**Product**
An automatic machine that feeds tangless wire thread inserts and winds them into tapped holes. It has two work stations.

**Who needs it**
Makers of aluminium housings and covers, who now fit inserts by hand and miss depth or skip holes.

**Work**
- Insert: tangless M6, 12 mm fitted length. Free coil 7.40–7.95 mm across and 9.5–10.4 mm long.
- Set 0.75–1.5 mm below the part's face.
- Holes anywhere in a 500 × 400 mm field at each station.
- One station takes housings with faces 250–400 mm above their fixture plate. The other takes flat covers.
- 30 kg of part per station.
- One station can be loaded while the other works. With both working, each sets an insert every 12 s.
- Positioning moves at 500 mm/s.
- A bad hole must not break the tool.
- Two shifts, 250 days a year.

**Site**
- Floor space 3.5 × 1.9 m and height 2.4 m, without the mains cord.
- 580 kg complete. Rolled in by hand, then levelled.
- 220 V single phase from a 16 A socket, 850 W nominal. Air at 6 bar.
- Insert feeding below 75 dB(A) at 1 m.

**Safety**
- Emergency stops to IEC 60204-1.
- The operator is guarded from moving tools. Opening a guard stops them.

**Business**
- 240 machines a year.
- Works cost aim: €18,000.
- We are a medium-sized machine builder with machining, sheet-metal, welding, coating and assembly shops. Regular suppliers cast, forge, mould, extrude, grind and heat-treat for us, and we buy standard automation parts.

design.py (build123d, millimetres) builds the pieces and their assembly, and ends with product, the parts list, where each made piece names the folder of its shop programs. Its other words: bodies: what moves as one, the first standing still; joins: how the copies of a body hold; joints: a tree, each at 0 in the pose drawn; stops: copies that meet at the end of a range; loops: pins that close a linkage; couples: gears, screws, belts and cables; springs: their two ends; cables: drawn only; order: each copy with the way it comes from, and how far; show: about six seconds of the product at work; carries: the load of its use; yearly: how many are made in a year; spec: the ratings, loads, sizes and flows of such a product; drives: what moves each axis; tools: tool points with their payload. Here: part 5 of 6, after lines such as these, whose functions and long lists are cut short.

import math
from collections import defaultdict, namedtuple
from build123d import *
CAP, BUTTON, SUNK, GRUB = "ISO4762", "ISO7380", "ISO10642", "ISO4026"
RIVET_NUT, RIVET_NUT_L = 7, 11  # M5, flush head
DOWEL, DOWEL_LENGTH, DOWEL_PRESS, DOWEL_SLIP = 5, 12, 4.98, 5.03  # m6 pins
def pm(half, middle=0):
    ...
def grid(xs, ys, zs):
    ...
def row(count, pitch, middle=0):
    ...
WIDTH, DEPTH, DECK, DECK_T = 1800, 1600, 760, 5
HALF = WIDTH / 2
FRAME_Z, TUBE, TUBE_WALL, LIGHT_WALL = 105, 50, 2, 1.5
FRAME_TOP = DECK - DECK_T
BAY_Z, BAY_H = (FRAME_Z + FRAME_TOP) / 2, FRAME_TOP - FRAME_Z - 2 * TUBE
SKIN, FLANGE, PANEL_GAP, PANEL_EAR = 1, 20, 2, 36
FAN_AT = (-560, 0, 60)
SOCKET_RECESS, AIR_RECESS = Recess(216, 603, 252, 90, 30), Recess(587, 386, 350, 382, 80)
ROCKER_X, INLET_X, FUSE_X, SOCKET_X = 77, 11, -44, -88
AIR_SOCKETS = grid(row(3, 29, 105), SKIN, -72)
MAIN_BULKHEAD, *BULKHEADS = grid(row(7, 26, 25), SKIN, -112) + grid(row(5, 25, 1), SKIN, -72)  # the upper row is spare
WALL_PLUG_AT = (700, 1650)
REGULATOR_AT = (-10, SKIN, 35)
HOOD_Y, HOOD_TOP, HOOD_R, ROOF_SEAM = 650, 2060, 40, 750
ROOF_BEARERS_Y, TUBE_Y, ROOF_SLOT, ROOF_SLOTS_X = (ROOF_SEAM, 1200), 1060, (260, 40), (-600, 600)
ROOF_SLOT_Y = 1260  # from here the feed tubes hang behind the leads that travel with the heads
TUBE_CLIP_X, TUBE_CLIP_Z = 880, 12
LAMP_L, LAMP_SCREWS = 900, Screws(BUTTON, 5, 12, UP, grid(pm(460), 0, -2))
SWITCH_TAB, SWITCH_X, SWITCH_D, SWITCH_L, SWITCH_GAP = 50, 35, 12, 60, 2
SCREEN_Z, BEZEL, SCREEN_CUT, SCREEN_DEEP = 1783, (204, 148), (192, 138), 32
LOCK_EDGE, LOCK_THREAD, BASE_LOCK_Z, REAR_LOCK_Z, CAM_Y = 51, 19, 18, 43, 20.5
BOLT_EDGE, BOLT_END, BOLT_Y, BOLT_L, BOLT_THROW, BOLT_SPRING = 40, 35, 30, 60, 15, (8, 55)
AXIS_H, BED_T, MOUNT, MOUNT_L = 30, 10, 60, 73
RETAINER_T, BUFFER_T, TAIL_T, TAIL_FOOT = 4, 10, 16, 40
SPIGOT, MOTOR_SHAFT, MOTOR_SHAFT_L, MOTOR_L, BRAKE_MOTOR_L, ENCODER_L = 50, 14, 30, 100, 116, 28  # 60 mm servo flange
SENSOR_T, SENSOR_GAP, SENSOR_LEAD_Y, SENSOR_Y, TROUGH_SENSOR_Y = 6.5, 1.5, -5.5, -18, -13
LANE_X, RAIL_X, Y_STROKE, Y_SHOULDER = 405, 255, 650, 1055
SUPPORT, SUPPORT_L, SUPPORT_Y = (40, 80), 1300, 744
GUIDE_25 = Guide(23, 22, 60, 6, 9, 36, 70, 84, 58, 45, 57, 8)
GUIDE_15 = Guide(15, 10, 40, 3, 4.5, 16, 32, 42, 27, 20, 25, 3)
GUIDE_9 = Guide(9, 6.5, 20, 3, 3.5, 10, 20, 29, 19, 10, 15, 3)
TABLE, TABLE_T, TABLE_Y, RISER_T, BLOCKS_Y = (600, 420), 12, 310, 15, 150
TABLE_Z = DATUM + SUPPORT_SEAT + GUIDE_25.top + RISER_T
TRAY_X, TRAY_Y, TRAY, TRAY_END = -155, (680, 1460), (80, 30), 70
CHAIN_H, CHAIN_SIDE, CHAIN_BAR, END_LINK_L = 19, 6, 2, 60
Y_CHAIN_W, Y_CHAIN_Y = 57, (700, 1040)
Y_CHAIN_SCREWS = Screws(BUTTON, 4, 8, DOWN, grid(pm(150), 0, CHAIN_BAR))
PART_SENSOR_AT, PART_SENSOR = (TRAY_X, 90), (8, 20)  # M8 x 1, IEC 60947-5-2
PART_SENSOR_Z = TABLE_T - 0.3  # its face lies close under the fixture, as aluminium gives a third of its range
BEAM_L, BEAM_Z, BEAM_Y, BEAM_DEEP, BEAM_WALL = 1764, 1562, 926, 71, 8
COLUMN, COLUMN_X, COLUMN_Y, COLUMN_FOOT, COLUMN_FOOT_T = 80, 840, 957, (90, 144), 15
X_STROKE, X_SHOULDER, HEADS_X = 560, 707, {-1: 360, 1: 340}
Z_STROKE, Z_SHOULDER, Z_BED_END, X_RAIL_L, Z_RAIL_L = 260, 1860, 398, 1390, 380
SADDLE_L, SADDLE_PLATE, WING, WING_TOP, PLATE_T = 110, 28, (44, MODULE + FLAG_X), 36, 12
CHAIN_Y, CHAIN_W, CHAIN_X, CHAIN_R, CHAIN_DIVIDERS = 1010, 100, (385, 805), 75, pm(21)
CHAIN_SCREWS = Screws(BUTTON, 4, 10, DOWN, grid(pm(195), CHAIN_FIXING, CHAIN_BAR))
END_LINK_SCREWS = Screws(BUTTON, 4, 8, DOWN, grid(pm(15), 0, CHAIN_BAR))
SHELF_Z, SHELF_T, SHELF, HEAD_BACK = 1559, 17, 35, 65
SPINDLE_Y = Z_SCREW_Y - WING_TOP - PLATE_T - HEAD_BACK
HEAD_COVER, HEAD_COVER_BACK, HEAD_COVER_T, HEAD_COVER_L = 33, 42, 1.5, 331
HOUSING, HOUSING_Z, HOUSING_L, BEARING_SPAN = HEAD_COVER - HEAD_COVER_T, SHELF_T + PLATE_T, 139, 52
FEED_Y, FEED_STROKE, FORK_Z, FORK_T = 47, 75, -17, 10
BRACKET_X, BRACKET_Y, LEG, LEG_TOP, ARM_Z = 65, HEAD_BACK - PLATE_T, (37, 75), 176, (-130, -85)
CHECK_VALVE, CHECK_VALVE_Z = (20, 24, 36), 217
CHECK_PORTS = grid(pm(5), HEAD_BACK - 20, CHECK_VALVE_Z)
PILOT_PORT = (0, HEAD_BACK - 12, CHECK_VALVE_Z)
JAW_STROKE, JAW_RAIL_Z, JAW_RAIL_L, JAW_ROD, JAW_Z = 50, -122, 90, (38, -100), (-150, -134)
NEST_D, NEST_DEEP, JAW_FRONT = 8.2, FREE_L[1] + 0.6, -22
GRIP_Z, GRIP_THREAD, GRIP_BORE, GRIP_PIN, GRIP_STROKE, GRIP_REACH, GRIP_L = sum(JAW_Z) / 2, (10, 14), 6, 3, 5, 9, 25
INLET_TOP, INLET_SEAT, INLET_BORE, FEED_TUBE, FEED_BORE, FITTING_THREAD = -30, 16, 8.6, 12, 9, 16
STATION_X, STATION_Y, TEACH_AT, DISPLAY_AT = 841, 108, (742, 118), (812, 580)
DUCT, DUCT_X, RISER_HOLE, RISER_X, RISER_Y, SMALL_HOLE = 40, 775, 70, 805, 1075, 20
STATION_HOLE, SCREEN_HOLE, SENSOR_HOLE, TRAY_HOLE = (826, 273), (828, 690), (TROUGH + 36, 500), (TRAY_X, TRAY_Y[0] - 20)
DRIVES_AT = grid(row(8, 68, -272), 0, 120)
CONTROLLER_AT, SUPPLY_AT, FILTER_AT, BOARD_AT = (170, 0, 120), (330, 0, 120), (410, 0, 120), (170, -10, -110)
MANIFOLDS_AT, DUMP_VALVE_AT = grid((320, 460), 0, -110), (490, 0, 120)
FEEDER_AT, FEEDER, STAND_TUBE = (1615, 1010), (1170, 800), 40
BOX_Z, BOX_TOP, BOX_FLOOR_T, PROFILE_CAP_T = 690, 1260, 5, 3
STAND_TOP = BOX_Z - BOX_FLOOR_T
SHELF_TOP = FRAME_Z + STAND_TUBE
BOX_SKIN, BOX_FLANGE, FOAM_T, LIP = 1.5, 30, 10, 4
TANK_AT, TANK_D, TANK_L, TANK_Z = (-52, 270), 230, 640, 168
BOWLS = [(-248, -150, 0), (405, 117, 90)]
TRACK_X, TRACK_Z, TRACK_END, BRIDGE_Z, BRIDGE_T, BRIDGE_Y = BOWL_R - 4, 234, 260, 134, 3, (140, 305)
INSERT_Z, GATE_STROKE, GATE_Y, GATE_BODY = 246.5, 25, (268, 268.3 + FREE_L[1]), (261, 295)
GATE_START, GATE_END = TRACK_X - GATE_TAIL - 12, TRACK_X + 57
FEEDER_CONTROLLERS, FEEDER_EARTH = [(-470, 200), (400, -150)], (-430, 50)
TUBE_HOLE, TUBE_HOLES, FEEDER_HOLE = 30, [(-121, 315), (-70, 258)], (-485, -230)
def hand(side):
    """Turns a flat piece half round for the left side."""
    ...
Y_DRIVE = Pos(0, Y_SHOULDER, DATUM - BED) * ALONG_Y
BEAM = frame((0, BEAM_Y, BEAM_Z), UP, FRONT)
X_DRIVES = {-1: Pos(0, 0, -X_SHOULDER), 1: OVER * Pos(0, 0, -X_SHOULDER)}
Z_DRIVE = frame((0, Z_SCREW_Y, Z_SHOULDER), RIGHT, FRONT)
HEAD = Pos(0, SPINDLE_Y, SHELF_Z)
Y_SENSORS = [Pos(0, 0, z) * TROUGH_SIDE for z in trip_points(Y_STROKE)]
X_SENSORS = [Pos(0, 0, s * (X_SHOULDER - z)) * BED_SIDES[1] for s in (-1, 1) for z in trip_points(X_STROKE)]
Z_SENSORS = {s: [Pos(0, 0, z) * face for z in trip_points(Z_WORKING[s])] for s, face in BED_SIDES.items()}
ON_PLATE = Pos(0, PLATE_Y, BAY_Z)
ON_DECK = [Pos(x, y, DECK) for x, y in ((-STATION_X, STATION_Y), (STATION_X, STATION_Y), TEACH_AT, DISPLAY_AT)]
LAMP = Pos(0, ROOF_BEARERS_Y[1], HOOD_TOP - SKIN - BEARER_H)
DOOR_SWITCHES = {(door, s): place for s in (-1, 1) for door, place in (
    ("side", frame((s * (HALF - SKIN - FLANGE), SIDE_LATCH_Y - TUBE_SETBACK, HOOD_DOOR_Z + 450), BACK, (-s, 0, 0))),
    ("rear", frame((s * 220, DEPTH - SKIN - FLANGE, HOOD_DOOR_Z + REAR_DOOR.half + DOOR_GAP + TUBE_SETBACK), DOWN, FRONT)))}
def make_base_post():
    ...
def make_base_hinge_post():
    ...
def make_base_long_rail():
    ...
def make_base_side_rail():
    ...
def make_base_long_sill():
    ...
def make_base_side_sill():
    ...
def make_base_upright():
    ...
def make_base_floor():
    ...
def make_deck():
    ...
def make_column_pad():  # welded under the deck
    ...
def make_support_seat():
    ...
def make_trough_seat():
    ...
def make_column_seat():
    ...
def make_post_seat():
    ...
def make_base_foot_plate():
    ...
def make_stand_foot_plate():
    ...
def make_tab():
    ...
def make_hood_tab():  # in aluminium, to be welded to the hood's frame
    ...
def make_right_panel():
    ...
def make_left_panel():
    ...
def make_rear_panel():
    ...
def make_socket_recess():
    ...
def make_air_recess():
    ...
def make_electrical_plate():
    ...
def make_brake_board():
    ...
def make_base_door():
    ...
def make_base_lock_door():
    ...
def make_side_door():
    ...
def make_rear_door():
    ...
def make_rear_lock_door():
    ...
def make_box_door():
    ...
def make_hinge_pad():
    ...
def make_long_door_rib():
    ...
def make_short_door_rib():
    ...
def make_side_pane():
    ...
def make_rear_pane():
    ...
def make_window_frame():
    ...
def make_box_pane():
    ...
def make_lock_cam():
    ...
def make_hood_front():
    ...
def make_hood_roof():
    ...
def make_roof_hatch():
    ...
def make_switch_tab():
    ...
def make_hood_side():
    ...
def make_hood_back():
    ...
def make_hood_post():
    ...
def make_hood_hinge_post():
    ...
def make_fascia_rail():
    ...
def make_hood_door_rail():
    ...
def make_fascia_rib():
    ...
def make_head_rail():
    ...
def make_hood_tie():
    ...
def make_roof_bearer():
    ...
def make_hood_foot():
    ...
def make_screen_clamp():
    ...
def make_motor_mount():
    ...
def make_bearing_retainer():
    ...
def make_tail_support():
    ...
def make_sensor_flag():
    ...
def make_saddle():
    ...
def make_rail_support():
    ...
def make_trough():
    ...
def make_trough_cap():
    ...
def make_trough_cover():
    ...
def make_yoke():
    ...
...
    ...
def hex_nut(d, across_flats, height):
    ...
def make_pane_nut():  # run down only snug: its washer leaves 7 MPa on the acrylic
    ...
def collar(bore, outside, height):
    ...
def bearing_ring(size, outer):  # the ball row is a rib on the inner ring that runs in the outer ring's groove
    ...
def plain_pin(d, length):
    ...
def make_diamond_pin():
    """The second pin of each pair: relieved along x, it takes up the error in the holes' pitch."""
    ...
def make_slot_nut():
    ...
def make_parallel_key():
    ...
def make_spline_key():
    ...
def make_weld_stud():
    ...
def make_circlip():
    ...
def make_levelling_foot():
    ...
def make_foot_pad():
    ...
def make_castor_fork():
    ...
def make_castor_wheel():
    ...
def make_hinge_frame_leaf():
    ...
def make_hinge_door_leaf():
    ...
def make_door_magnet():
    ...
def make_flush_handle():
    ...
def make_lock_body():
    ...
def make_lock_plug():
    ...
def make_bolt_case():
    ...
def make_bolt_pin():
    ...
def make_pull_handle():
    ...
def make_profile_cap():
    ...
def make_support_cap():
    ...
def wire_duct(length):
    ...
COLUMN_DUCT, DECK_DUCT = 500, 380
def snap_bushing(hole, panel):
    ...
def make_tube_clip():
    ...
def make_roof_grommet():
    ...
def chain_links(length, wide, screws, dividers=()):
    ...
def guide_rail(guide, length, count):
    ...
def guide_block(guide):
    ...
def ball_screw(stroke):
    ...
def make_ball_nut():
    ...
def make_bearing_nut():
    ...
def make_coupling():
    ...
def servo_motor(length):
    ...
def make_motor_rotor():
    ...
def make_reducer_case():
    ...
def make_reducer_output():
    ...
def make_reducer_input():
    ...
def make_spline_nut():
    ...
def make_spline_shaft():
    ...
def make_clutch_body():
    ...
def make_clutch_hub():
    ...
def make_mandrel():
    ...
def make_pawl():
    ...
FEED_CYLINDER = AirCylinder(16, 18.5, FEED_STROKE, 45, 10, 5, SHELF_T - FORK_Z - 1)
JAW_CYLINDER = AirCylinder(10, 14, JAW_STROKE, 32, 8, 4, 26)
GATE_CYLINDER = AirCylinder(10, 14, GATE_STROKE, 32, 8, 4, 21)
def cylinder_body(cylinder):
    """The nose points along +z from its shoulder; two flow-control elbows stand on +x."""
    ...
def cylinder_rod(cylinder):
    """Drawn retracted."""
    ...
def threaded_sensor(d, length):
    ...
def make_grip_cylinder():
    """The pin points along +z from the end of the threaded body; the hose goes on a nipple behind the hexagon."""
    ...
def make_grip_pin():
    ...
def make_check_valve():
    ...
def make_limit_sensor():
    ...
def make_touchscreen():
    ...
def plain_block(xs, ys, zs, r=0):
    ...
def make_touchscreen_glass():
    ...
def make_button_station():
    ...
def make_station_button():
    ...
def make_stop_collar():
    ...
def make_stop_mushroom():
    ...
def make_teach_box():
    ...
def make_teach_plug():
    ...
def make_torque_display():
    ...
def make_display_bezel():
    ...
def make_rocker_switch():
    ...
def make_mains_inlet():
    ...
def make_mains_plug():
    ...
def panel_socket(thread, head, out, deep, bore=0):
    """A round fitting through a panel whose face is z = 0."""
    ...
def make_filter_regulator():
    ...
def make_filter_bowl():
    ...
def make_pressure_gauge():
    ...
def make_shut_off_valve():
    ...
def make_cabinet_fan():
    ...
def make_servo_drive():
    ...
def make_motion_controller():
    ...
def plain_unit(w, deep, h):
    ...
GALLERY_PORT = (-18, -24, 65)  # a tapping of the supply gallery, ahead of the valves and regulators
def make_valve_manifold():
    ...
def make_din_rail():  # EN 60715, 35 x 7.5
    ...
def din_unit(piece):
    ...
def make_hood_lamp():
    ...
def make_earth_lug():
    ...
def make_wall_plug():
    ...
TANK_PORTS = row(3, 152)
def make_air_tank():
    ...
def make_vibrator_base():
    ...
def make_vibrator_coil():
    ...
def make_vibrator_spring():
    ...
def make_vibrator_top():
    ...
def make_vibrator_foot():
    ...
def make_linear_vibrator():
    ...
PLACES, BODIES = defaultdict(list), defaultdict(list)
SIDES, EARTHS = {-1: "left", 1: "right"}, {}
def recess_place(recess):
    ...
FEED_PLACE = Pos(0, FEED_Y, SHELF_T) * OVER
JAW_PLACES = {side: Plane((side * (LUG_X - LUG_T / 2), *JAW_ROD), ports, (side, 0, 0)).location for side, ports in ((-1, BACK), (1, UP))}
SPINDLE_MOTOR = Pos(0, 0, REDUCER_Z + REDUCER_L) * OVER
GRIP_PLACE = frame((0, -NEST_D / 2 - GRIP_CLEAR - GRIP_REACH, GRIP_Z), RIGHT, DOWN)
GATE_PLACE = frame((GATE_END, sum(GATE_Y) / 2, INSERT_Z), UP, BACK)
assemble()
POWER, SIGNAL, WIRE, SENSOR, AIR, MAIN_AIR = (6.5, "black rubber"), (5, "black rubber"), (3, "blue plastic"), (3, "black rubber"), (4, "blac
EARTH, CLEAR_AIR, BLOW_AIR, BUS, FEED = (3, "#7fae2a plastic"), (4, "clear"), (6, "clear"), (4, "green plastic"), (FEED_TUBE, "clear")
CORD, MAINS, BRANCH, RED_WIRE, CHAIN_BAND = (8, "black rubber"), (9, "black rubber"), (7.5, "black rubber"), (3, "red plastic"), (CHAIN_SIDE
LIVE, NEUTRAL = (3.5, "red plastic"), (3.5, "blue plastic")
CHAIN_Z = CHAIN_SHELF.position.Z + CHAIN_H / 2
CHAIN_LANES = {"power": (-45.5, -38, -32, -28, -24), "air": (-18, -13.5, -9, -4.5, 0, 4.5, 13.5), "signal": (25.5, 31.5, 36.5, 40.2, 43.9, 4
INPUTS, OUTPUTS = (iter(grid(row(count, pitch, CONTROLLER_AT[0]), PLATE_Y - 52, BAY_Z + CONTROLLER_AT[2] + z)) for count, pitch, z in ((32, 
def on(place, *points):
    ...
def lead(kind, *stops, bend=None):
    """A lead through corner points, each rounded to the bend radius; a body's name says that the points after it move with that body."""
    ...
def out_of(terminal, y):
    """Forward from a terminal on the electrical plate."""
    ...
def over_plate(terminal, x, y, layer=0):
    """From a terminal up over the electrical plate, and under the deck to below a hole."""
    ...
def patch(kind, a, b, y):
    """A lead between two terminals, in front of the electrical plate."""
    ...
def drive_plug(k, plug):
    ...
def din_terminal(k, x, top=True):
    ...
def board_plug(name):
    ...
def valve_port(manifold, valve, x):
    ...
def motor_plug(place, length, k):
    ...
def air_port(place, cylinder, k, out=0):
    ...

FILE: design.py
def wire_y_axis(side):
    lane, drive = Pos(side * LANE_X, 0, 0), 0 if side < 0 else 4
    for k, (kind, plug) in enumerate(((POWER, "motor"), (SIGNAL, "encoder"))):
        end = motor_plug(lane * Y_DRIVE * Pos(0, 0, -MOUNT_L), MOTOR_L, k)
        lead(kind, *over_plate(drive_plug(drive, plug), end.X, end.Y, k + 1), end)
    for k, place in enumerate(Y_SENSORS):
        (end,), (x, y, _) = on(lane * Y_DRIVE * place, (SENSOR_T, SENSOR_LEAD_Y, 0)), on(lane, (SENSOR_HOLE[0] + 4 * k - 4, SENSOR_HOLE[1], 0))[0]
        lead(SENSOR, *over_plate(next(INPUTS), x, y, k), (x, y, end.Z), (x, end.Y, end.Z), end)
    x, y, tail = side * LANE_X + TRAY_X, TABLE_Y + PART_SENSOR_AT[1], TABLE_Z + PART_SENSOR_Z - sum(PART_SENSOR)
    low, high = DECK + SKIN + CHAIN_H / 2, TABLE_Z - CHAIN_H / 2

    def round_bend(x, lift=0):
        radius = (high - low) / 2 - lift
        return [(x, Y_CHAIN_Y[1], low + lift), (x, Y_CHAIN_Y[1] + radius, low + lift, radius), (x, Y_CHAIN_Y[1] + radius, high - lift, radius),
                f"{SIDES[side]} table", (x, TABLE_Y + TABLE[1] / 2, high - lift)]

    for u, lift, _ in grid(pm((Y_CHAIN_W + CHAIN_SIDE) / 2, x), row(3, CHAIN_SIDE), 0):  # the side bands of the chain's rolling part
        lead(CHAIN_BAND, *round_bend(u, lift))
    lead(SENSOR, *over_plate(next(INPUTS), x, TRAY_HOLE[1]), (x, TRAY_HOLE[1], low), *round_bend(x), (x, y + 35, high), (x, y + 35, tail - 20), (x, y, tail - 20),
         (x, y, tail))


def round_bight(side, y, out, lift=0):
    """From the end of the X chain's fastened part round its bend, to a point that far outboard of the head."""
    x, top, radius = side * (HEADS_X[side] - 3 * CHAIN_R + lift), CHAIN_Z + 2 * CHAIN_R - lift, CHAIN_R - lift
    return [(side * CHAIN_X[0], y, CHAIN_Z + lift), (x, y, CHAIN_Z + lift, radius), (x, y, top, radius), SIDES[side] + " carriage", (side * (HEADS_X[side] + out), y, top)]


def over_arch(side, lane, out, y):
    """On from the chain in an arch that gives the Z stroke its slack."""
    x = side * (HEADS_X[side] + out)
    return [(x, lane, HOOD_TOP - 50, CHAIN_R), (x, SPINDLE_Y + y, HOOD_TOP - 50, CHAIN_R), SIDES[side] + " head"]


def wire_gantry(side):
    word, first = SIDES[side], 1 if side < 0 else 5
    middle, slots, lanes = side * HEADS_X[side], iter(range(25)), {room: iter(ys) for room, ys in CHAIN_LANES.items()}
    z_drive, head = Pos(middle, 0, 0) * Z_DRIVE, Pos(middle, 0, 0) * HEAD
    beside = lambda *points: [(middle + side * x, SPINDLE_Y + y, SHELF_Z + z, *radius) for x, y, z, *radius in points]
    over_cover = HOUSING_Z + HEAD_COVER_L + 12

    def up_column(terminal):
        place, layer = divmod(next(slots), 5)
        x, y, deep = side * (COLUMN_X - 34 + 7 * place), COLUMN_Y + COLUMN / 2 + 34 - 7 * layer, RISER_Y + 12 - 7 * layer
        return [*over_plate(terminal, x - side * 15, deep, place / 2), (x - side * 15, deep, DECK + 30), (x, y, DECK + 115), (x, y, DECK + 665)]

    def to_carriage(terminal, room, out):
        """Up the column, and through one room of the chain."""
        y = CHAIN_Y + next(lanes[room])
        *_, (x, deep, _) = rise = up_column(terminal)
        x += side * 40
        return [*rise, (x, deep + 110, BEAM_Z - 30), (x, deep + 110, CHAIN_Z), (x, y, CHAIN_Z), *round_bight(side, y, out)]

    def to_head(terminal, room, out, y):
        *_, (_, lane, _) = way = to_carriage(terminal, room, out)
        return [*way, *over_arch(side, lane, out, y)]

    for y, lift, _ in grid(pm((CHAIN_W + CHAIN_SIDE) / 2, CHAIN_Y), row(3, CHAIN_SIDE), 0):  # the side bands of the chain's rolling part
        lead(CHAIN_BAND, *round_bight(side, y, -END_LINK_L / 2, lift))
    motor_leads = list(enumerate(((POWER, "motor", "power"), (SIGNAL, "encoder", "signal"))))
    for k, (kind, plug, _) in motor_leads:
        end = motor_plug(BEAM * X_DRIVES[side] * Pos(0, 0, -MOUNT_L), MOTOR_L, k)
        lead(kind, *up_column(drive_plug(first, plug)), (end.X, 1035 + 7 * k, end.Z - 60), (end.X, 1035 + 7 * k, end.Z), end)
    for k, (kind, plug, room) in (*motor_leads, (2, (SENSOR, None, "power"))):
        end = motor_plug(z_drive * Pos(0, 0, -MOUNT_L), BRAKE_MOTOR_L, k)
        *_, (x, y, _) = way = to_carriage(drive_plug(first + 1, plug) if plug else board_plug(word), room, 68)
        lead(kind, *way, (x, y, end.Z - 180), (end.X, y, end.Z - 70), (end.X, y, end.Z), end)
    for k, (kind, plug, room) in motor_leads:
        end, out = motor_plug(head * SPINDLE_MOTOR * hand(-1), MOTOR_L, k), 74 + 7 * k
        y = 64 if side * (end.X - middle) > 0 else 72
        lead(kind, *to_head(drive_plug(first + 2, plug), room, out, y), (middle + side * out, SPINDLE_Y + y, end.Z), (end.X, SPINDLE_Y + y, end.Z), end)
    for k, place in enumerate(Z_SENSORS[side]):
        turn, end = on(z_drive * place, (22 + 4 * k, SENSOR_LEAD_Y, 0), (SENSOR_T, SENSOR_LEAD_Y, 0))
        lead(SENSOR, *to_carriage(next(INPUTS), "signal", abs(turn.X - middle)), (turn.X, turn.Y + (25 if k == 2 else 70), CHAIN_Z + 2 * CHAIN_R),
             (turn.X, turn.Y + 25, turn.Z), turn, end)
    lead(SENSOR, *to_head(next(INPUTS), "signal", 90, 40), *beside((90, 40, 90, 150), (140 + 15 * side, 20, -20, 120), (112 + 12 * side, 0, NEST_Z, 40)), word + " jaw",
         *beside((JAW_STROKE + NEST_D / 2 + 17.5, 0, NEST_Z)))
    nipple = GRIP_PLACE.position.Y - GRIP_L
    lead(AIR, *to_head(valve_port(1, 4 + (side > 0), 20), "air", 90, 35), *beside((90, 35, 90, 150), (140 + 15 * side, 15, -20, 120), (100, 12, GRIP_Z + 6)), word + " jaw",
         *beside((90, nipple - 22, GRIP_Z), (JAW_STROKE, nipple - 22, GRIP_Z), (JAW_STROKE, nipple, GRIP_Z)))
    for k, (u, y, level) in enumerate(CHECK_PORTS[::-1]):
        valve, x, port = (side + 1) + k, BRACKET_X + u, CHECK_VALVE[2] / 2 + 5
        end = air_port(head * FEED_PLACE * hand(-side), FEED_CYLINDER, k)
        lead(AIR, *to_head(valve_port(1, side + 1, 8 * valve - 10), "air", 98 + u / 2, y), *beside((98 + u / 2, y, level + 110), (x, y, level + 45), (x, y, level + port)))
        lead(AIR, word + " head", *beside((x, y, level - port), (x, y, end.Z - SHELF_Z), (40, FEED_Y, end.Z - SHELF_Z)), end)
        end, y = air_port(head * JAW_PLACES[side], JAW_CYLINDER, k), 28 + 5 * k
        way = ([(104, y, over_cover), (-64 - 5 * k, y, over_cover), (-64 - 5 * k, y, -5, 60), (side * (end.X - middle), JAW_ROD[0], -62, 30)] if side > 0 else
               [(104, y, 60, 100), (125 - 18 * k, HEAD_BACK + 7, -10, 100), (100 - 8 * k, HEAD_BACK + 7, JAW_ROD[1] + 5 * k),
                (side * (end.X - middle), HEAD_BACK + 7, JAW_ROD[1])])
        lead(AIR, *to_head(valve_port(1, side + 2, 8 * valve + 24), "air", 104, y), *beside(*way), end)
    top = SHELF_T + FEED_CYLINDER.dead + FEED_STROKE  # one lead for the two reed switches of each cylinder
    lead(SENSOR, *to_head(next(INPUTS), "power", 110, 58), *beside((110, 58, over_cover), (20, 58, over_cover), (20, 58, top + 40), (0, FEED_Y, top + 18),
                                                                   (0, FEED_Y, top)))
    (y, z), r = JAW_ROD, JAW_CYLINDER.outside / 2
    way = ([(110, 23, over_cover), (-74, 23, over_cover), (-74, 23, -5, 60), (-85, y, -62, 30), (-85, y, z + r)] if side > 0 else
           [(110, 23, 60, 100), (130, HEAD_BACK + 7, -10, 100), (105, HEAD_BACK + 7, z - 6), (-85, HEAD_BACK + 7, z - 6), (-85, y + r, z)])
    lead(SENSOR, *to_head(next(INPUTS), "power", 110, 23), *beside(*way))
    for k, place in enumerate(X_SENSORS[:3] if side < 0 else X_SENSORS[3:]):
        end, = on(BEAM * place, (SENSOR_T, SENSOR_LEAD_Y, 0))
        x, y, z = side * 815, CHAIN_Y + 75, end.Z + 25 + 4 * k
        lead(SENSOR, *up_column(next(INPUTS)), (x, y, BEAM_Z), (x, y, z), (x, end.Y, z), (end.X, end.Y, z), end)
    (gallery,), (_, y, level) = on(ON_PLATE * Pos(MANIFOLDS_AT[1]), GALLERY_PORT), PILOT_PORT
    lead(AIR, *to_head(gallery, "air", 98, y), *beside((98, y, level + 110), (BRACKET_X, y, level + 45), (BRACKET_X, y, level + port)))


def wire_mains():
    mains, air = recess_place(SOCKET_RECESS), recess_place(AIR_RECESS)
    behind = lambda x, z, deep, out: on(mains, (x, SKIN - deep, z), (x, -out, z))
    terminal = lambda unit, x, deep, h: on(ON_PLATE * Pos(unit), (x, -deep - 8, 18 - h / 2))[0]
    filtered = [terminal(FILTER_AT, x, 40, 120) for x in row(4, 10)]
    lead(LIVE, *behind(INLET_X - 7, 0, 24, 48), *behind(FUSE_X, -2, 30, 48)[::-1])
    lead(LIVE, *behind(FUSE_X, 2, 30, 56), *behind(ROCKER_X - 5, 7, 24, 56)[::-1])
    lead(NEUTRAL, *behind(INLET_X + 7, 0, 24, 42), *behind(ROCKER_X + 5, 7, 24, 42)[::-1])
    lead(EARTH, *behind(INLET_X, -4, 24, 70), (790, 205, 185), (50, 300, 185), *EARTHS["plate"])
    first = din_terminal(0, 0, False)
    lead(MAINS, *behind(ROCKER_X, -7, 24, 110), (760, 139, 200), (first.X - 80, 139, 200), (first.X - 80, 230, first.Z), *out_of(first, 270)[::-1])
    patch(MAINS, din_terminal(0, 0), filtered[0], 150)
    patch(MAINS, filtered[1], din_terminal(1, -10), 160)
    patch(MAINS, din_terminal(1, -10, False), din_terminal(2, 10, False), 270)
    patch(MAINS, din_terminal(2, -10), din_terminal(6, 10), 200)
    patch(MAINS, din_terminal(6, -10), din_terminal(7, 10), 290)
    for k in range(2):  # each drive breaker feeds four bridged pairs of terminals
        patch(MAINS, din_terminal(6 + k, 0, False), din_terminal(4, 20 * k - 15, False), 270 - 12 * k)
    for k, x in enumerate(row(len(DRIVES_AT), 11, 40)):
        patch(BRANCH, din_terminal(4, x), drive_plug(k, "mains"), 195 - 8 * k)
    for k in range(len(DRIVES_AT) - 1):
        for kind, plug, y in ((SENSOR, "torque off", 240), (BUS, "bus", 236)):
            patch(kind, drive_plug(k, plug) + Vector(0, 0, 8), drive_plug(k + 1, plug) - Vector(0, 0, 8), y)
    patch(SENSOR, din_terminal(3, -16), drive_plug(7, "torque off") + Vector(0, 0, 8), 225)
    patch(SENSOR, din_terminal(3, 16), next(INPUTS), 222)
    patch(MAINS, filtered[2], din_terminal(5, 0), 170)
    patch(SIGNAL, din_terminal(5, -8, False), terminal(SUPPLY_AT, 8, 100, 156), 180)
    patch(EARTH, din_terminal(4, 98), terminal(SUPPLY_AT, 0, 100, 156), 232)
    patch(EARTH, din_terminal(4, 102), filtered[3], 226)
    lead(POWER, *out_of(din_terminal(5, 8, False), 190), (640, 190, 270), (700, 280, 400), *on(air, *[Vector(AIR_SOCKETS[1]) - Vector(0, deep, 0) for deep in (120, 14)]))
    rail = iter(din_terminal(4, x) for x in row(4, 20, -60))
    patch(SIGNAL, terminal(SUPPLY_AT, -8, 100, 156), next(rail), 240)
    patch(SIGNAL, next(rail), din_terminal(3, 7), 270)
    for k in (1, 2):
        patch(SENSOR, din_terminal(3, 4 * k - 11), din_terminal(k, 12), 280 - 5 * k)
    patch(BUS, next(OUTPUTS), drive_plug(7, "bus") + Vector(0, 0, 8), 236)
    patch(SIGNAL, next(rail), next(OUTPUTS), 250)
    patch(SENSOR, next(OUTPUTS), din_terminal(3, 2), 230)
    patch(SIGNAL, next(rail), din_terminal(1, 2), 255)
    patch(SIGNAL, din_terminal(1, 2, False), din_terminal(2, 2), 255)
    patch(SIGNAL, din_terminal(2, -4, False), terminal(DUMP_VALVE_AT, -10, 60, 120), 208)
    patch(SENSOR, next(INPUTS), terminal(DUMP_VALVE_AT, 10, 60, 120), 280)
    patch(SIGNAL, din_terminal(2, -14, False), board_plug("supply"), 262)
    patch(SIGNAL, next(OUTPUTS), board_plug("control"), 320)
    for k in range(2):
        patch(SIGNAL, next(OUTPUTS), valve_port(k, 5, -25), 275 - 7 * k)
    for k, (place, p) in enumerate(((air, AIR_SOCKETS[0]), (air, AIR_SOCKETS[2]), (mains, (SOCKET_X, SKIN, 0)))):
        turn, end = on(place, *[Vector(p) - Vector(0, deep, 0) for deep in (140 + 8 * k, 14)])
        lead(SIGNAL, *out_of(next(OUTPUTS), 240 - 7 * k), (turn.X, 240 - 7 * k, turn.Z), turn, end)
    for k, kind in enumerate((RED_WIRE, WIRE)):
        z = BAY_Z + FAN_AT[2] + 30 + 4 * k
        lead(kind, *out_of(din_terminal(4, 6 * k - 90, False), 250), (-HALF + 90, 250, 230 + 4 * k), (-HALF + 90, 1240, z), (-HALF + 15, 1240, z),
             (-HALF + 15, DEPTH / 2 - FAN_AT[0] - 60, z))
    for s in SIDES:
        x, y = s * STATION_HOLE[0], STATION_HOLE[1]
        to_station = lambda u: [(s * 740 + u, y, 680), (x + u, y, 680), (x + u, y, DECK + 26), (s * STATION_X + u, STATION_Y + 112, DECK + 26)]
        lead(SIGNAL, *out_of(din_terminal(3, 19 * s, False), 215), (s * 740, 215, 260), *to_station(0))  # stop and reset
        lead(SENSOR, *out_of(next(INPUTS), 190), (s * 740, 190, 612), *to_station(4.5))  # start
    x, y = SCREEN_HOLE
    lead(SIGNAL, *over_plate(next(INPUTS), x, y), (x, y, 1678), (x - 70, y, 1678), (x - 140, HOOD_Y + 16, 1678), (40, HOOD_Y + 16, 1678),
         (40, HOOD_Y + 16, SCREEN_Z - SCREEN_CUT[1] / 2 + 0.5))
    end, = on(LAMP, (-LAMP_L / 2, 0, -14))
    lead(SENSOR, *over_plate(next(OUTPUTS), -DUCT_X - 5, RISER_Y), (-DUCT_X - 5, RISER_Y, DECK + 20), (-DUCT_X - 5, 1540, DECK + 20), (-860, 1540, DECK + 20),
         (-860, 1540, end.Z), (-860, end.Y, end.Z), end)


def wire_protection():
    """An earth wire to each panel, base door, the frame and the hood, and the lead of each door switch."""
    def to_hood(terminal, side, k):
        x, y, z = side * (DUCT_X + 10 + 5 * (k % 2)), RISER_Y + 20 - 4 * (k // 2), DECK + 14 + 12 * (k // 2)
        front, low = 196 - 4 * k, FRAME_Z + TUBE + 20 + 4 * k
        return [*out_of(terminal, front), (terminal.X, front, low), (side * 680, front, low), (side * 680, y, low), (x, y, low), (x, y, z), (x, 1546 + 5 * k, z)]

    terminals, low = iter(din_terminal(4, x, False) for x in row(8, 10, 60)), FRAME_Z + TUBE + 12
    ways = {"plate": [], "frame": [(-680, 390, low), (-680, 390, FRAME_TOP - TUBE / 2)], "right panel": [(860, 230, low)], "left panel": [(-830, 330, low)],
            "rear panel": [(-650, 310, low), (-650, 1540, low)],
            **{f"{word} base door": [(s * 800, 100, low), (s * 800, 100, BAY_Z), (s * 720, 60, BAY_Z - 170), (s * 660, 30, BAY_Z - 40)] for s, word in SIDES.items()}}
    for k, (name, way) in enumerate(ways.items()):
        start, y = next(terminals), 330 - 5 * k
        lead(EARTH, *out_of(start, y), *[(start.X, y, low)] * bool(way), *way, *EARTHS[name])
    lead(EARTH, *to_hood(next(terminals), -1, 2), (TUBE - HALF, 1565, DECK + 26), *EARTHS["hood"])
    for (door, s), place in DOOR_SWITCHES.items():
        k, high = int(door == "rear"), HOOD_TOP - 110
        turn, end = on(place, *grid(SWITCH_X, [SWITCH_GAP - FLANGE + SWITCH_L + out for out in (20, 0)], 0))
        *_, (_, y, z) = way = to_hood(din_terminal(3, s * (4 + 7.5 * k), False), s, k)
        x = s * (HALF - 34)
        lead(SENSOR, *way, (x, y, z), (x, y, high), (turn.X, y, high) if k else (x, turn.Y, high), (turn.X, turn.Y, high), turn, end)


def wire_outside():
    mains, air = recess_place(SOCKET_RECESS), recess_place(AIR_RECESS)
    x, y = WALL_PLUG_AT
    lead(CORD, *on(mains, (INLET_X, SKIN + 52, 0), (INLET_X, 90, 0)), (940, 209, 490), (935, 320, 415), (935, 400, 290), (935, 480, 5), (935, 900, 5), (x, 1400, 5),
         (x, y - 60, 14), (x, y, 14), bend=150)
    lead(SIGNAL, *on(ON_DECK[2], (-5, -88, 20), (-5, -132, 20)), (730, -14, 640), (712, -14, 400), (742, -14, 240), (790, -14, 95), (818, 20, 62), (820, 130, 3),
         (950, 280, 3), (930, 300, 360),
         *on(mains, (SOCKET_X, 72, 0), (SOCKET_X, SKIN + 40, 0)), bend=32)
    lead(SIGNAL, *on(ON_DECK[3], (62, -56, 16), (62, -84, 16)), (925, 496, DECK + 16), (912, 525, 590, 300), (925, 540, 390, 300), (925, 580, 190, 80),
         (925, 430, 190, 80), (925, 400, 314),
         *on(air, *[Vector(AIR_SOCKETS[2]) + Vector(0, out, 0) for out in (85, 40)]))


def wire_feeder():
    air, cabinet = recess_place(AIR_RECESS), Pos(*FEEDER_AT)
    fitting = lambda p, *outs: on(air, *[Vector(p) + Vector(0, out, 0) for out in outs])
    hole = lambda x, y, *heights: on(cabinet * Pos(*FEEDER_HOLE), *[(x, y, z) for z in heights])
    floors = [cabinet * Pos(x, y, BOX_Z) * Rot(0, 0, turn) for x, y, turn in BOWLS]
    terminal = lambda k, x, up: on(cabinet * Pos(0, 0, STAND_TOP) * lying(*FEEDER_CONTROLLERS[k]), (x, -118 - up, -57), (x, -118, -57))
    tank = lambda k: on(cabinet * Pos(*TANK_AT, SHELF_TOP + TANK_Z + TANK_D / 2), (TANK_PORTS[k], 0, 110 + 20 * k), (TANK_PORTS[k], 0, 22))
    shelf = SHELF_TOP + 4
    lead(POWER, *fitting(AIR_SOCKETS[1], 40, 80), (945, 690, shelf + 8), (1130, 715, shelf), (1270, 790, shelf), (1380, 1050, shelf), (1600, 1050, shelf),
         (1620, 830, shelf), (1450, 840, shelf),
         (1310, 890, shelf + 8), *hole(-15, 15, shelf), *hole(-15, 15, BOX_Z + 190), *terminal(0, -22, 72), bend=110)
    lead(SIGNAL, *fitting(AIR_SOCKETS[0], 40, 75), (925, 620, 120), (985, 740, 200), *hole(-22, 0, 560), *hole(-22, 0, BOX_Z + 175), *terminal(0, -14, 57), bend=70)
    lead(POWER, *terminal(0, -7, 230)[::-1], *terminal(1, -20, 230))
    lead(SIGNAL, *terminal(0, 0, 240)[::-1], *terminal(1, -10, 240))
    lead(EARTH, *terminal(0, -27, 30)[::-1], *on(cabinet * Pos(*FEEDER_EARTH, BOX_Z), (-70, 0, 148), (-70, 0, 5)), *EARTHS["feeder"])
    lead(MAIN_AIR, *on(air * Pos(REGULATOR_AT), (-36, 25, 0), (-120, 25, 0)), (980, 760, 330), (1100, 1100, 560), *tank(0), bend=70)
    lead(MAIN_AIR, *tank(1)[::-1], (1100, 1140, 580), (990, 860, 220), *fitting(MAIN_BULKHEAD, 130, 10), bend=70)
    inlet = lambda k, x: on(ON_PLATE * Pos(MANIFOLDS_AT[k]), (x, -12, -40))[0]
    dump = lambda z, *xs: on(ON_PLATE * Pos(DUMP_VALVE_AT), *grid(xs, -30, z))
    lead(MAIN_AIR, *fitting(MAIN_BULKHEAD, -18, -160), *dump(30, 170, 25))
    lead(MAIN_AIR, *dump(-20, 25, 120), inlet(1, 150), inlet(1, 28))
    lead(MAIN_AIR, inlet(1, -28), inlet(0, 28))
    for k, floor in enumerate(floors):
        ends = [[air_port(floor * GATE_PLACE, GATE_CYLINDER, j, out) for out in (50 + 6 * j, 0)] for j in range(2)]
        ends.append(on(floor * Pos(TRACK_X + GATE_STROKE, GATE_BODY[0], INSERT_Z), (0, -40, 78), (0, -40, 0), (0, -14, 0)))
        for j, end in enumerate(ends):
            number, kind = 3 * k + j, CLEAR_AIR if j < 2 else BLOW_AIR
            bulkhead, y = BULKHEADS[number], 322 - 5 * number
            turn, back = fitting(bulkhead, -60 - 6 * number, -18)
            lead(kind, *out_of(valve_port(0, 2 * k + (j < 2), 10 * j), y), (turn.X, y, turn.Z - 30), turn, back)
            lead(kind, *fitting(bulkhead, 10, 60), (950 + 6 * number, 700 + 15 * number, 190), (1000, 900 - 22 * number, 300 + 20 * number),
                 *hole(8 * j - 2, 12 * k - 16, 560, end[0].Z), *end, bend=60)
        for x, up, way in ((6, 30, [(-130, 0, 148), (-130, 0, 95), (-33, 0, 95)]),
                           (14, 165, [(10, 200, 283), (10, 200, BRIDGE_Z + 20), (TRACK_X - 22, 200, BRIDGE_Z + 20)]),
                           (22, 175, [(TRACK_X + 45, 200, 293), (TRACK_X + 45, 200, INSERT_Z - 1), (TRACK_X + 22, 200, INSERT_Z - 1)]),
                           (27, 205, grid(GATE_END + 34, sum(GATE_Y) / 2, (323, INSERT_Z + GATE_CYLINDER.outside / 2)))):
            lead(SENSOR if x > 20 else SIGNAL, *terminal(k, x, up)[::-1], *on(floor, *way))
    for (side, x), floor, (u, v), slot, hang in zip(HEADS_X.items(), floors, TUBE_HOLES, ROOF_SLOTS_X, (1200, 900)):
        y, lane, out, clip = TUBE_Y - side * FEED_TUBE / 2, CHAIN_Y + CHAIN_LANES["air"][-1], 120, HOOD_TOP + TUBE_CLIP_Z
        inlet, drop, behind = side * (x + JAW_STROKE), side * (CHAIN_X[1] + CHAIN_R), (ROOF_SLOT_Y + lane) / 2
        # Each feed tube is held at the roof's edge, dives through its slot, and rides the X chain and the leads' arch to its head
        dive = ([(730, ROOF_SLOT_Y, clip + 30, 110), (slot - 60, ROOF_SLOT_Y, clip + 30, 110), (slot - 60, ROOF_SLOT_Y, 1850, 110), (drop, behind, 1850, CHAIN_R)]
                if side > 0 else
                [(735, ROOF_SLOT_Y + 35, clip + 45), (500, ROOF_SLOT_Y + 35, clip + 45), (200, ROOF_SLOT_Y + 35, clip - 5), (slot + 400, ROOF_SLOT_Y, clip - 5),
                 (slot + 110, ROOF_SLOT_Y, clip + 30), (slot - 90, ROOF_SLOT_Y, clip - 60), (drop, behind, 1850)])
        lead(FEED, *on(floor, (TRACK_X + GATE_STROKE, GATE_BODY[1] - 13, INSERT_Z)), *on(cabinet, (u + 14, v, BOX_Z + INSERT_Z), (u + 14, v, BOX_TOP + 105)),
             (1130, FEEDER_AT[1] + v - 30, BOX_TOP + 55), (960, hang, BOX_TOP + 50), (960, hang, 1780), (985, y, clip, CHAIN_R),
             (TUBE_CLIP_X - 70 - side * FEED_TUBE / 2, y, clip, CHAIN_R), *dive,
             (drop, lane, CHAIN_Z, CHAIN_R), *round_bight(side, lane, 0), (side * (x + out), lane, CHAIN_Z + 2 * CHAIN_R, CHAIN_R), *over_arch(side, lane, out, 0),
             (side * (x + out), SPINDLE_Y, SHELF_Z + 330), (inlet, SPINDLE_Y, SHELF_Z + 150), (inlet, SPINDLE_Y, SHELF_Z + INLET_TOP - INLET_SEAT), bend=150)


for lane_side in SIDES:
    wire_y_axis(lane_side)
    wire_gantry(lane_side)
wire_mains()
wire_protection()
wire_outside()
wire_feeder()


def copies(name, piece):
    return [place * piece for place in PLACES[name]]


if __name__ == "__main__":
    assembly = Compound(children=[
        *copies("Base post", make_base_post()),  # Base post
        *copies("Base hinge post", make_base_hinge_post()),  # Base hinge post
        *copies("Base long rail", make_base_long_rail()),  # Base long rail
        *copies("Base side rail", make_base_side_rail()),  # Base side rail
        *copies("Base long sill", make_base_long_sill()),  # Base long sill
        *copies("Base side sill", make_base_side_sill()),  # Base side sill
        *copies("Base upright", make_base_upright()),  # Base upright
        *copies("Deck", make_deck()),  # Deck
        *copies("Base foot plate", make_base_foot_plate()),  # Base foot plate
        *copies("Stand foot plate", make_stand_foot_plate()),  # Stand foot plate
        *copies("Tab", make_tab()),  # Tab
        *copies("Hinge pad", make_hinge_pad()),  # Hinge pad
        *copies("Long door rib", make_long_door_rib()),  # Long door rib
        *copies("Short door rib", make_short_door_rib()),  # Short door rib
        *copies("Hood post", make_hood_post()),  # Hood post
        *copies("Hood hinge post", make_hood_hinge_post()),  # Hood hinge post
        *copies("Fascia rail", make_fascia_rail()),  # Fascia rail
        *copies("Fascia rib", make_fascia_rib()),  # Fascia rib
        *copies("Head rail", make_head_rail()),  # Head rail
        *copies("Hood tie", make_hood_tie()),  # Hood tie
        *copies("Hood door rail", make_hood_door_rail()),  # Hood door rail
        *copies("Roof bearer", make_roof_bearer()),  # Roof bearer
        *copies("Hood foot", make_hood_foot()),  # Hood foot
        *copies("Hood tab", make_hood_tab()),  # Hood tab
        *copies("Stand leg", make_stand_leg()),  # Stand leg
        *copies("Stand long rail", make_stand_long_rail()),  # Stand long rail
        *copies("Stand cross rail", make_stand_cross_rail()),  # Stand cross rail
        *copies("Stand bearer", make_stand_bearer()),  # Stand bearer
        *copies("Door stop", make_door_stop()),  # Door stop
        *copies("Upper door stop", make_upper_door_stop()),  # Upper door stop
        *copies("Track bridge", make_track_bridge()),  # Track bridge
        *copies("Switch tab", make_switch_tab()),  # Switch tab
        *copies("Column pad", make_column_pad()),  # Column pad
        *copies("Support seat", make_support_seat()),  # Support seat
        *copies("Trough seat", make_trough_seat()),  # Trough seat
        *copies("Column seat", make_column_seat()),  # Column seat
        *copies("Post seat", make_post_seat()),  # Post seat
        *copies("Base floor", make_base_floor()),  # Base floor
        *copies("Right panel", make_right_panel()),  # Right panel
        *copies("Left panel", make_left_panel()),  # Left panel
        *copies("Rear panel", make_rear_panel()),  # Rear panel
        *copies("Socket recess", make_socket_recess()),  # Socket recess
        *copies("Air recess", make_air_recess()),  # Air recess
        *copies("Base door", make_base_door()),  # Base door
        *copies("Base lock door", make_base_lock_door()),  # Base lock door
        *copies("Side door", make_side_door()),  # Side door
        *copies("Rear door", make_rear_door()),  # Rear door
        *copies("Rear lock door", make_rear_lock_door()),  # Rear lock door
        *copies("Box door", make_box_door()),  # Box door
        *copies("Hood front", make_hood_front()),  # Hood front
        *copies("Hood roof", make_hood_roof()),  # Hood roof
        *copies("Hood side", make_hood_side()),  # Hood side
        *copies("Hood back", make_hood_back()),  # Hood back
        *copies("Roof hatch", make_roof_hatch()),  # Roof hatch
        *copies("Stand shelf", make_stand_shelf()),  # Stand shelf
        *copies("Right stand shelf", make_right_stand_shelf()),  # Right stand shelf
        *copies("Electrical plate", make_electrical_plate()),  # Electrical plate
        *copies("Screen clamp", make_screen_clamp()),  # Screen clamp
        *copies("Chain tray", make_chain_tray()),  # Chain tray
        *copies("Chain arm", make_chain_arm()),  # Chain arm
        *copies("Sensor flag", make_sensor_flag()),  # Sensor flag
        *copies("Brake board", make_brake_board()),  # Brake board
        *copies("Side pane", make_side_pane()),  # Side pane
        *copies("Rear pane", make_rear_pane()),  # Rear pane
        *copies("Window frame", make_window_frame()),  # Window frame
        *copies("Box pane", make_box_pane()),  # Box pane
        *copies("Hatch", make_hatch()),  # Hatch
        *copies("Hatch spigot", make_hatch_spigot()),  # Hatch spigot
        *copies("Lock cam", make_lock_cam()),  # Lock cam
        *copies("Fork plate", make_fork_plate()),  # Fork plate
        *copies("Bowl", make_bowl()),  # Bowl
        *copies("Bowl spiral", make_bowl_spiral()),  # Bowl spiral
        *copies("Bowl gutter", make_bowl_gutter()),  # Bowl gutter
        *copies("Bowl wiper", make_bowl_wiper()),  # Bowl wiper
        *copies("Bowl selector", make_bowl_selector()),  # Bowl selector
        *copies("Straight track", make_straight_track()),  # Straight track
        *copies("Escapement lid", make_escapement_lid()),  # Escapement lid
        *copies("Bearing retainer", make_bearing_retainer()),  # Bearing retainer
        *copies("Motor mount", make_motor_mount()),  # Motor mount
        *copies("Tail support", make_tail_support()),  # Tail support
        *copies("Saddle", make_saddle()),  # Saddle
        *copies("Yoke", make_yoke()),  # Yoke
        *copies("Table", make_table()),  # Table
        *copies("Column foot", make_column_foot()),  # Column foot
        *copies("Post plate", make_post_plate()),  # Post plate
        *copies("Beam end plate", make_beam_end_plate()),  # Beam end plate
        *copies("Z end plate", make_z_end_plate()),  # Z end plate
        *copies("Cover block", make_cover_block()),  # Cover block
        *copies("Cross plate", make_cross_plate()),  # Cross plate
        *copies("Head plate", make_head_plate()),  # Head plate
        *copies("Shelf", make_shelf()),  # Shelf
        *copies("Spindle housing", make_spindle_housing()),  # Spindle housing
        *copies("Bearing spacer", make_bearing_spacer()),  # Bearing spacer
        *copies("Feed fork", make_feed_fork()),  # Feed fork
        *copies("Nose bracket", make_nose_bracket()),  # Nose bracket
        *copies("Cylinder lug", make_cylinder_lug()),  # Cylinder lug
        *copies("Inlet block", make_inlet_block()),  # Inlet block
        *copies("Escapement body", make_escapement_body()),  # Escapement body
        *copies("Bowl cone", make_bowl_cone()),  # Bowl cone
        *copies("Locating pin", make_locating_pin()),  # Locating pin
        *copies("Trough cap", make_trough_cap()),  # Trough cap
        *copies("Block riser", make_block_riser()),  # Block riser
        *copies("Fixture post", make_fixture_post()),  # Fixture post
        *copies("Housing base", make_housing_base()),  # Housing base
        *copies("Low fixture plate", make_low_fixture_plate()),  # Low fixture plate
        *copies("Post base plate", make_post_base_plate()),  # Post base plate
        *copies("Raised fixture plate", make_raised_fixture_plate()),  # Raised fixture plate
        *copies("Rail support", make_rail_support()),  # Rail support
        *copies("Trough", make_trough()),  # Trough
        *copies("Column", make_column()),  # Column
        *copies("Centre post", make_centre_post()),  # Centre post
        *copies("Beam", make_beam()),  # Beam
        *copies("Z bed", make_z_bed()),  # Z bed
        *copies("Box post", make_box_post()),  # Box post
        *copies("Box long rail", make_box_long_rail()),  # Box long rail
        *copies("Box cross rail", make_box_cross_rail()),  # Box cross rail
        *copies("Lid rib", make_lid_rib()),  # Lid rib
        *copies("Trough cover", make_trough_cover()),  # Trough cover
        *copies("Beam cover", make_beam_cover()),  # Beam cover
        *copies("Chain shelf", make_chain_shelf()),  # Chain shelf
        *copies("Z cover", make_z_cover()),  # Z cover
        *copies("Head cover", make_head_cover()),  # Head cover
        *copies("Box floor", make_box_floor()),  # Box floor
        *copies("Box side panel", make_box_side_panel()),  # Box side panel
        *copies("Box back panel", make_box_back_panel()),  # Box back panel
        *copies("Box lid", make_box_lid()),  # Box lid
        *copies("Locator", make_locator()),  # Locator
        *copies("Long locator", make_long_locator()),  # Long locator

        *copies("Contact ring", make_contact_ring()),  # Contact ring
        *copies("Drive sleeve", make_drive_sleeve()),  # Drive sleeve
        *copies("Tool barrel", make_tool_barrel()),  # Tool barrel
        *copies("Chuck", make_chuck()),  # Chuck
        *copies("Guide sleeve", make_guide_sleeve()),  # Guide sleeve
        *copies("Sleeve spring", make_sleeve_spring()),  # Sleeve spring
        *copies("Receiving jaw", make_receiving_jaw()),  # Receiving jaw
        *copies("Escapement gate", make_escapement_gate()),  # Escapement gate
        *copies("Side lining", make_side_lining()),  # Side lining
        *copies("Back lining", make_back_lining()),  # Back lining
        *copies("Nut M4", hex_nut(4, 7, 3.2)),  # Nut M4
        *copies("Thin nut M4", hex_nut(4, 7, 2)),  # Thin nut M4
        *copies("Thin nut M5", hex_nut(5, 8, 2.5)),  # Thin nut M5
        *copies("Thin nut M6", hex_nut(6, 10, 3)),  # Thin nut M6
        *copies("Sensor nut", hex_nut(8, 13, 4)),  # Sensor nut
        *copies("Foot nut", hex_nut(16, 24, 8)),  # Foot nut
        *copies("Dowel", plain_pin(DOWEL, DOWEL_LENGTH)),  # Dowel
        *copies("Long dowel", plain_pin(DOWEL, PLATE_T + DOWEL_LENGTH)),  # Long dowel
        *copies("Pane stud", plain_pin(4, 12)),  # Pane stud
        *copies("Nut M5", hex_nut(5, 8, 4.7)),  # Nut M5
        *copies("Chuck pin", plain_pin(DOWEL, 20)),  # Chuck pin
        *copies("Diamond pin", make_diamond_pin()),  # Diamond pin
        *copies("Weld stud", make_weld_stud()),  # Weld stud
        *copies("Aluminium weld stud", make_weld_stud()),  # Aluminium weld stud
        *copies("Lock nut", hex_nut(LOCK_THREAD, 22, 3)),  # Lock nut
        *copies("Pane nut", make_pane_nut()),  # Pane nut
        *copies("Panel nut M12", hex_nut(12, 15, 2.5)),  # Panel nut M12
        *copies("Panel nut M14", hex_nut(14, 17, 2.5)),  # Panel nut M14
        *copies("Panel nut M16", hex_nut(16, 19, 2.5)),  # Panel nut M16
        *copies("Outlet nut", hex_nut(16, 19, 3)),  # Outlet nut
        *copies("Board spacer", hex_nut(3, 5.5, 10)),  # Board spacer
        *copies("Rivet nut", collar(5, RIVET_NUT, RIVET_NUT_L)),  # Rivet nut
        *copies("Toothed washer", collar(5.3, 10, 0.6)),  # Toothed washer
        *copies("Slot nut", make_slot_nut()),  # Slot nut
        *copies("Parallel key", make_parallel_key()),  # Parallel key
        *copies("Circlip", make_circlip()),  # Circlip
        *copies("Buffer", collar(18, 28, BUFFER_T)),  # Buffer
        *copies("Bearing 7001 inner", bearing_ring("7001", outer=False)),  # Bearing 7001 inner
        *copies("Bearing 7001 outer", bearing_ring("7001", outer=True)),  # Bearing 7001 outer
        *copies("Bearing 6900 inner", bearing_ring("6900", outer=False)),  # Bearing 6900 inner
        *copies("Bearing 6900 outer", bearing_ring("6900", outer=True)),  # Bearing 6900 outer
        *copies("Bearing 6901 inner", bearing_ring("6901", outer=False)),  # Bearing 6901 inner
        *copies("Bearing 6901 outer", bearing_ring("6901", outer=True)),  # Bearing 6901 outer
        *copies("Bearing 6806 inner", bearing_ring("6806", outer=False)),  # Bearing 6806 inner
        *copies("Bearing 6806 outer", bearing_ring("6806", outer=True)),  # Bearing 6806 outer
        *copies("Levelling foot", make_levelling_foot()),  # Levelling foot
        *copies("Foot pad", make_foot_pad()),  # Foot pad
        *copies("Castor fork", make_castor_fork()),  # Castor fork
        *copies("Castor wheel", make_castor_wheel()),  # Castor wheel
        *copies("Hinge frame leaf", make_hinge_frame_leaf()),  # Hinge frame leaf
        *copies("Hinge door leaf", make_hinge_door_leaf()),  # Hinge door leaf
        *copies("Door magnet", make_door_magnet()),  # Door magnet
        *copies("Flush handle", make_flush_handle()),  # Flush handle
        *copies("Lock body", make_lock_body()),  # Lock body
        *copies("Lock plug", make_lock_plug()),  # Lock plug
        *copies("Bolt case", make_bolt_case()),  # Bolt case
        *copies("Bolt pin", make_bolt_pin()),  # Bolt pin
        *copies("Bolt spring", collar(9, 11, BOLT_SPRING[1] - BOLT_SPRING[0])),  # Bolt spring
        *copies("Door switch", plain_pin(SWITCH_D, SWITCH_L)),  # Door switch
        *copies("Roof grommet", make_roof_grommet()),  # Roof grommet
        *copies("Tube clip", make_tube_clip()),  # Tube clip
        *copies("Pull handle", make_pull_handle()),  # Pull handle
        *copies("Profile cap", make_profile_cap()),  # Profile cap
        *copies("Support cap", make_support_cap()),  # Support cap
        *copies("Column duct", wire_duct(COLUMN_DUCT)),  # Column duct
        *copies("Deck duct", wire_duct(DECK_DUCT)),  # Deck duct
        *copies("Cable chain", chain_links(CHAIN_X[1] - CHAIN_X[0], CHAIN_W, CHAIN_SCREWS, CHAIN_DIVIDERS)),  # Cable chain
        *copies("Chain end link", chain_links(END_LINK_L, CHAIN_W, END_LINK_SCREWS, CHAIN_DIVIDERS)),  # Chain end link
        *copies("Table chain", chain_links(Y_CHAIN_Y[1] - Y_CHAIN_Y[0], Y_CHAIN_W, Y_CHAIN_SCREWS)),  # Table chain
        *copies("Table chain end link", chain_links(END_LINK_L, Y_CHAIN_W, END_LINK_SCREWS)),  # Table chain end link
        *copies("Small bushing", snap_bushing(SMALL_HOLE, DECK_T)),  # Small bushing
        *copies("Large bushing", snap_bushing(RISER_HOLE, DECK_T)),  # Large bushing
        *copies("Lid bushing", snap_bushing(TUBE_HOLE, BOX_SKIN)),  # Lid bushing
        *copies("Earth lug", make_earth_lug()),  # Earth lug
        *copies("Wall plug", make_wall_plug()),  # Wall plug
        *copies("Y rail", guide_rail(GUIDE_25, SUPPORT_L, 21)),  # Y rail
        *copies("Y block", guide_block(GUIDE_25)),  # Y block
        *copies("X rail", guide_rail(GUIDE_15, X_RAIL_L, 35)),  # X rail
        *copies("X block", guide_block(GUIDE_15)),  # X block
        *copies("Z rail", guide_rail(GUIDE_15, Z_RAIL_L, 9)),  # Z rail
        *copies("Z block", guide_block(GUIDE_15)),  # Z block
        *copies("Jaw rail", guide_rail(GUIDE_9, JAW_RAIL_L, 4)),  # Jaw rail
        *copies("Jaw block", guide_block(GUIDE_9)),  # Jaw block
        *copies("X ball screw", ball_screw(X_STROKE)),  # X ball screw
        *copies("X ball nut", make_ball_nut()),  # X ball nut
        *copies("Y ball screw", ball_screw(Y_STROKE)),  # Y ball screw
        *copies("Y ball nut", make_ball_nut()),  # Y ball nut
        *copies("Z ball screw", ball_screw(Z_STROKE)),  # Z ball screw
        *copies("Z ball nut", make_ball_nut()),  # Z ball nut
        *copies("Bearing nut", make_bearing_nut()),  # Bearing nut
        *copies("Coupling", make_coupling()),  # Coupling
        *copies("Servo motor", servo_motor(MOTOR_L)),  # Servo motor
        *copies("Servo motor rotor", make_motor_rotor()),  # Servo motor rotor
        *copies("Brake motor", servo_motor(BRAKE_MOTOR_L)),  # Brake motor
        *copies("Brake motor rotor", make_motor_rotor()),  # Brake motor rotor
        *copies("Reducer case", make_reducer_case()),  # Reducer case
        *copies("Reducer output", make_reducer_output()),  # Reducer output
        *copies("Reducer input", make_reducer_input()),  # Reducer input
        *copies("Spline nut", make_spline_nut()),  # Spline nut
        *copies("Spline key", make_spline_key()),  # Spline key
        *copies("Spline shaft", make_spline_shaft()),  # Spline shaft
        *copies("Clutch body", make_clutch_body()),  # Clutch body
        *copies("Clutch hub", make_clutch_hub()),  # Clutch hub
        *copies("Mandrel", make_mandrel()),  # Mandrel
        *copies("Pawl", make_pawl()),  # Pawl
        *copies("Pawl spring", collar(1.3, 1.8, 2.6)),  # Pawl spring
        *copies("Feed cylinder", cylinder_body(FEED_CYLINDER)),  # Feed cylinder
        *copies("Feed cylinder rod", cylinder_rod(FEED_CYLINDER)),  # Feed cylinder rod
        *copies("Jaw cylinder", cylinder_body(JAW_CYLINDER)),  # Jaw cylinder
        *copies("Jaw cylinder rod", cylinder_rod(JAW_CYLINDER)),  # Jaw cylinder rod
        *copies("Gate cylinder", cylinder_body(GATE_CYLINDER)),  # Gate cylinder
        *copies("Gate cylinder rod", cylinder_rod(GATE_CYLINDER)),  # Gate cylinder rod
        *copies("Grip cylinder", make_grip_cylinder()),  # Grip cylinder
        *copies("Grip pin", make_grip_pin()),  # Grip pin
        *copies("Grip nut", hex_nut(GRIP_THREAD[0], 12, 3)),  # Grip nut
        *copies("Check valve", make_check_valve()),  # Check valve
        *copies("Fibre sensor", threaded_sensor(3, 14)),  # Fibre sensor
        *copies("Fixture sensor", threaded_sensor(*PART_SENSOR)),  # Fixture sensor
        *copies("Limit sensor", make_limit_sensor()),  # Limit sensor
        *copies("Touchscreen", make_touchscreen()),  # Touchscreen
        *copies("Touchscreen glass", make_touchscreen_glass()),  # Touchscreen glass
        *copies("Hood lamp", make_hood_lamp()),  # Hood lamp
        *copies("Button station", make_button_station()),  # Button station
        *copies("Station button", make_station_button()),  # Station button
        *copies("Stop collar", make_stop_collar()),  # Stop collar
        *copies("Stop mushroom", make_stop_mushroom()),  # Stop mushroom
        *copies("Teach box", make_teach_box()),  # Teach box
        *copies("Teach plug", make_teach_plug()),  # Teach plug
        *copies("Teach knob", plain_pin(18, 14)),  # Teach knob
        *copies("Teach button", plain_pin(15, 9)),  # Teach button
        *copies("Torque display", make_torque_display()),  # Torque display
        *copies("Display bezel", make_display_bezel()),  # Display bezel
        *copies("Display glass", plain_block(pm(55), pm(33), (42, 44))),  # Display glass
        *copies("Rocker switch", make_rocker_switch()),  # Rocker switch
        *copies("Mains inlet", make_mains_inlet()),  # Mains inlet
        *copies("Mains plug", make_mains_plug()),  # Mains plug
        *copies("Fuse holder", panel_socket(12, 16, 10, 30)),  # Fuse holder
        *copies("Round connector", panel_socket(16, 19, 40, 14)),  # Round connector
        *copies("Feeder connector", panel_socket(16, 19, 40, 14)),  # Feeder connector
        *copies("Display connector", panel_socket(16, 19, 40, 14)),  # Display connector
        *copies("Feeder outlet", panel_socket(16, 20, 40, 14)),  # Feeder outlet
        *copies("Bulkhead fitting", panel_socket(12, 15, 10, 18, 4)),  # Bulkhead fitting
        *copies("Blow bulkhead fitting", panel_socket(14, 17, 10, 18, 6)),  # Blow bulkhead fitting
        *copies("Main bulkhead fitting", panel_socket(16, 19, 10, 18, 8)),  # Main bulkhead fitting
        *copies("Feed tube fitting", panel_socket(FITTING_THREAD, 21, 20, 6, FEED_TUBE)),  # Feed tube fitting
        *copies("Filter regulator", make_filter_regulator()),  # Filter regulator
        *copies("Filter bowl", make_filter_bowl()),  # Filter bowl
        *copies("Pressure gauge", make_pressure_gauge()),  # Pressure gauge
        *copies("Shut-off valve", make_shut_off_valve()),  # Shut-off valve
        *copies("Cabinet fan", make_cabinet_fan()),  # Cabinet fan
        *copies("Servo drive", make_servo_drive()),  # Servo drive
        *copies("Motion controller", make_motion_controller()),  # Motion controller
        *copies("Power supply", plain_unit(40, 100, 156)),  # Power supply
        *copies("Mains filter", plain_unit(55, 40, 120)),  # Mains filter
        *copies("Feeder controller", plain_unit(70, 110, 150)),  # Feeder controller
        *copies("Valve manifold", make_valve_manifold()),  # Valve manifold
        *copies("Dump valve", plain_unit(50, 60, 120)),  # Dump valve
        *copies("DIN rail", make_din_rail()),  # DIN rail
        *copies("Circuit breaker", din_unit("Circuit breaker")),  # Circuit breaker
        *copies("Branch breaker", din_unit("Branch breaker")),  # Branch breaker
        *copies("Drive breaker", din_unit("Drive breaker")),  # Drive breaker
        *copies("Contactor", din_unit("Contactor")),  # Contactor
        *copies("Safety relay", din_unit("Safety relay")),  # Safety relay
        *copies("Terminal row", din_unit("Terminal row")),  # Terminal row
        *copies("Air tank", make_air_tank()),  # Air tank
        *copies("Vibrator base", make_vibrator_base()),  # Vibrator base
        *copies("Vibrator coil", make_vibrator_coil()),  # Vibrator coil
        *copies("Vibrator spring", make_vibrator_spring()),  # Vibrator spring
        *copies("Vibrator top", make_vibrator_top()),  # Vibrator top
        *copies("Vibrator foot", make_vibrator_foot()),  # Vibrator foot
        *copies("Linear vibrator", make_linear_vibrator()),  # Linear vibrator
        *copies("Blow fitting", panel_socket(5, 12, 14, 4, 2.5)),  # Blow fitting
        *copies("Button screw M3x6", make_screw(BUTTON, 3, 6)),  # Button screw M3x6
        *copies("Button screw M3x8", make_screw(BUTTON, 3, 8)),  # Button screw M3x8
        *copies("Button screw M4x8", make_screw(BUTTON, 4, 8)),  # Button screw M4x8
        *copies("Button screw M4x10", make_screw(BUTTON, 4, 10)),  # Button screw M4x10
        *copies("Button screw M5x6", make_screw(BUTTON, 5, 6)),  # Button screw M5x6
        *copies("Button screw M5x8", make_screw(BUTTON, 5, 8)),  # Button screw M5x8
        *copies("Button screw M5x10", make_screw(BUTTON, 5, 10)),  # Button screw M5x10
        *copies("Button screw M5x12", make_screw(BUTTON, 5, 12)),  # Button screw M5x12
        *copies("Button screw M5x20", make_screw(BUTTON, 5, 20)),  # Button screw M5x20
        *copies("Button screw M6x12", make_screw(BUTTON, 6, 12)),  # Button screw M6x12
        *copies("Button screw M8x20", make_screw(BUTTON, 8, 20)),  # Button screw M8x20
        *copies("Cap screw M3x8", make_screw(CAP, 3, 8)),  # Cap screw M3x8
        *copies("Cap screw M3x10", make_screw(CAP, 3, 10)),  # Cap screw M3x10
        *copies("Cap screw M3x12", make_screw(CAP, 3, 12)),  # Cap screw M3x12
        *copies("Cap screw M3x30", make_screw(CAP, 3, 30)),  # Cap screw M3x30
        *copies("Cap screw M4x8", make_screw(CAP, 4, 8)),  # Cap screw M4x8
        *copies("Cap screw M4x10", make_screw(CAP, 4, 10)),  # Cap screw M4x10
        *copies("Cap screw M4x16", make_screw(CAP, 4, 16)),  # Cap screw M4x16
        *copies("Cap screw M4x20", make_screw(CAP, 4, 20)),  # Cap screw M4x20
        *copies("Cap screw M5x8", make_screw(CAP, 5, 8)),  # Cap screw M5x8
        *copies("Cap screw M5x12", make_screw(CAP, 5, 12)),  # Cap screw M5x12
        *copies("Cap screw M5x16", make_screw(CAP, 5, 16)),  # Cap screw M5x16
        *copies("Cap screw M5x20", make_screw(CAP, 5, 20)),  # Cap screw M5x20
        *copies("Cap screw M5x25", make_screw(CAP, 5, 25)),  # Cap screw M5x25
        *copies("Cap screw M5x40", make_screw(CAP, 5, 40)),  # Cap screw M5x40
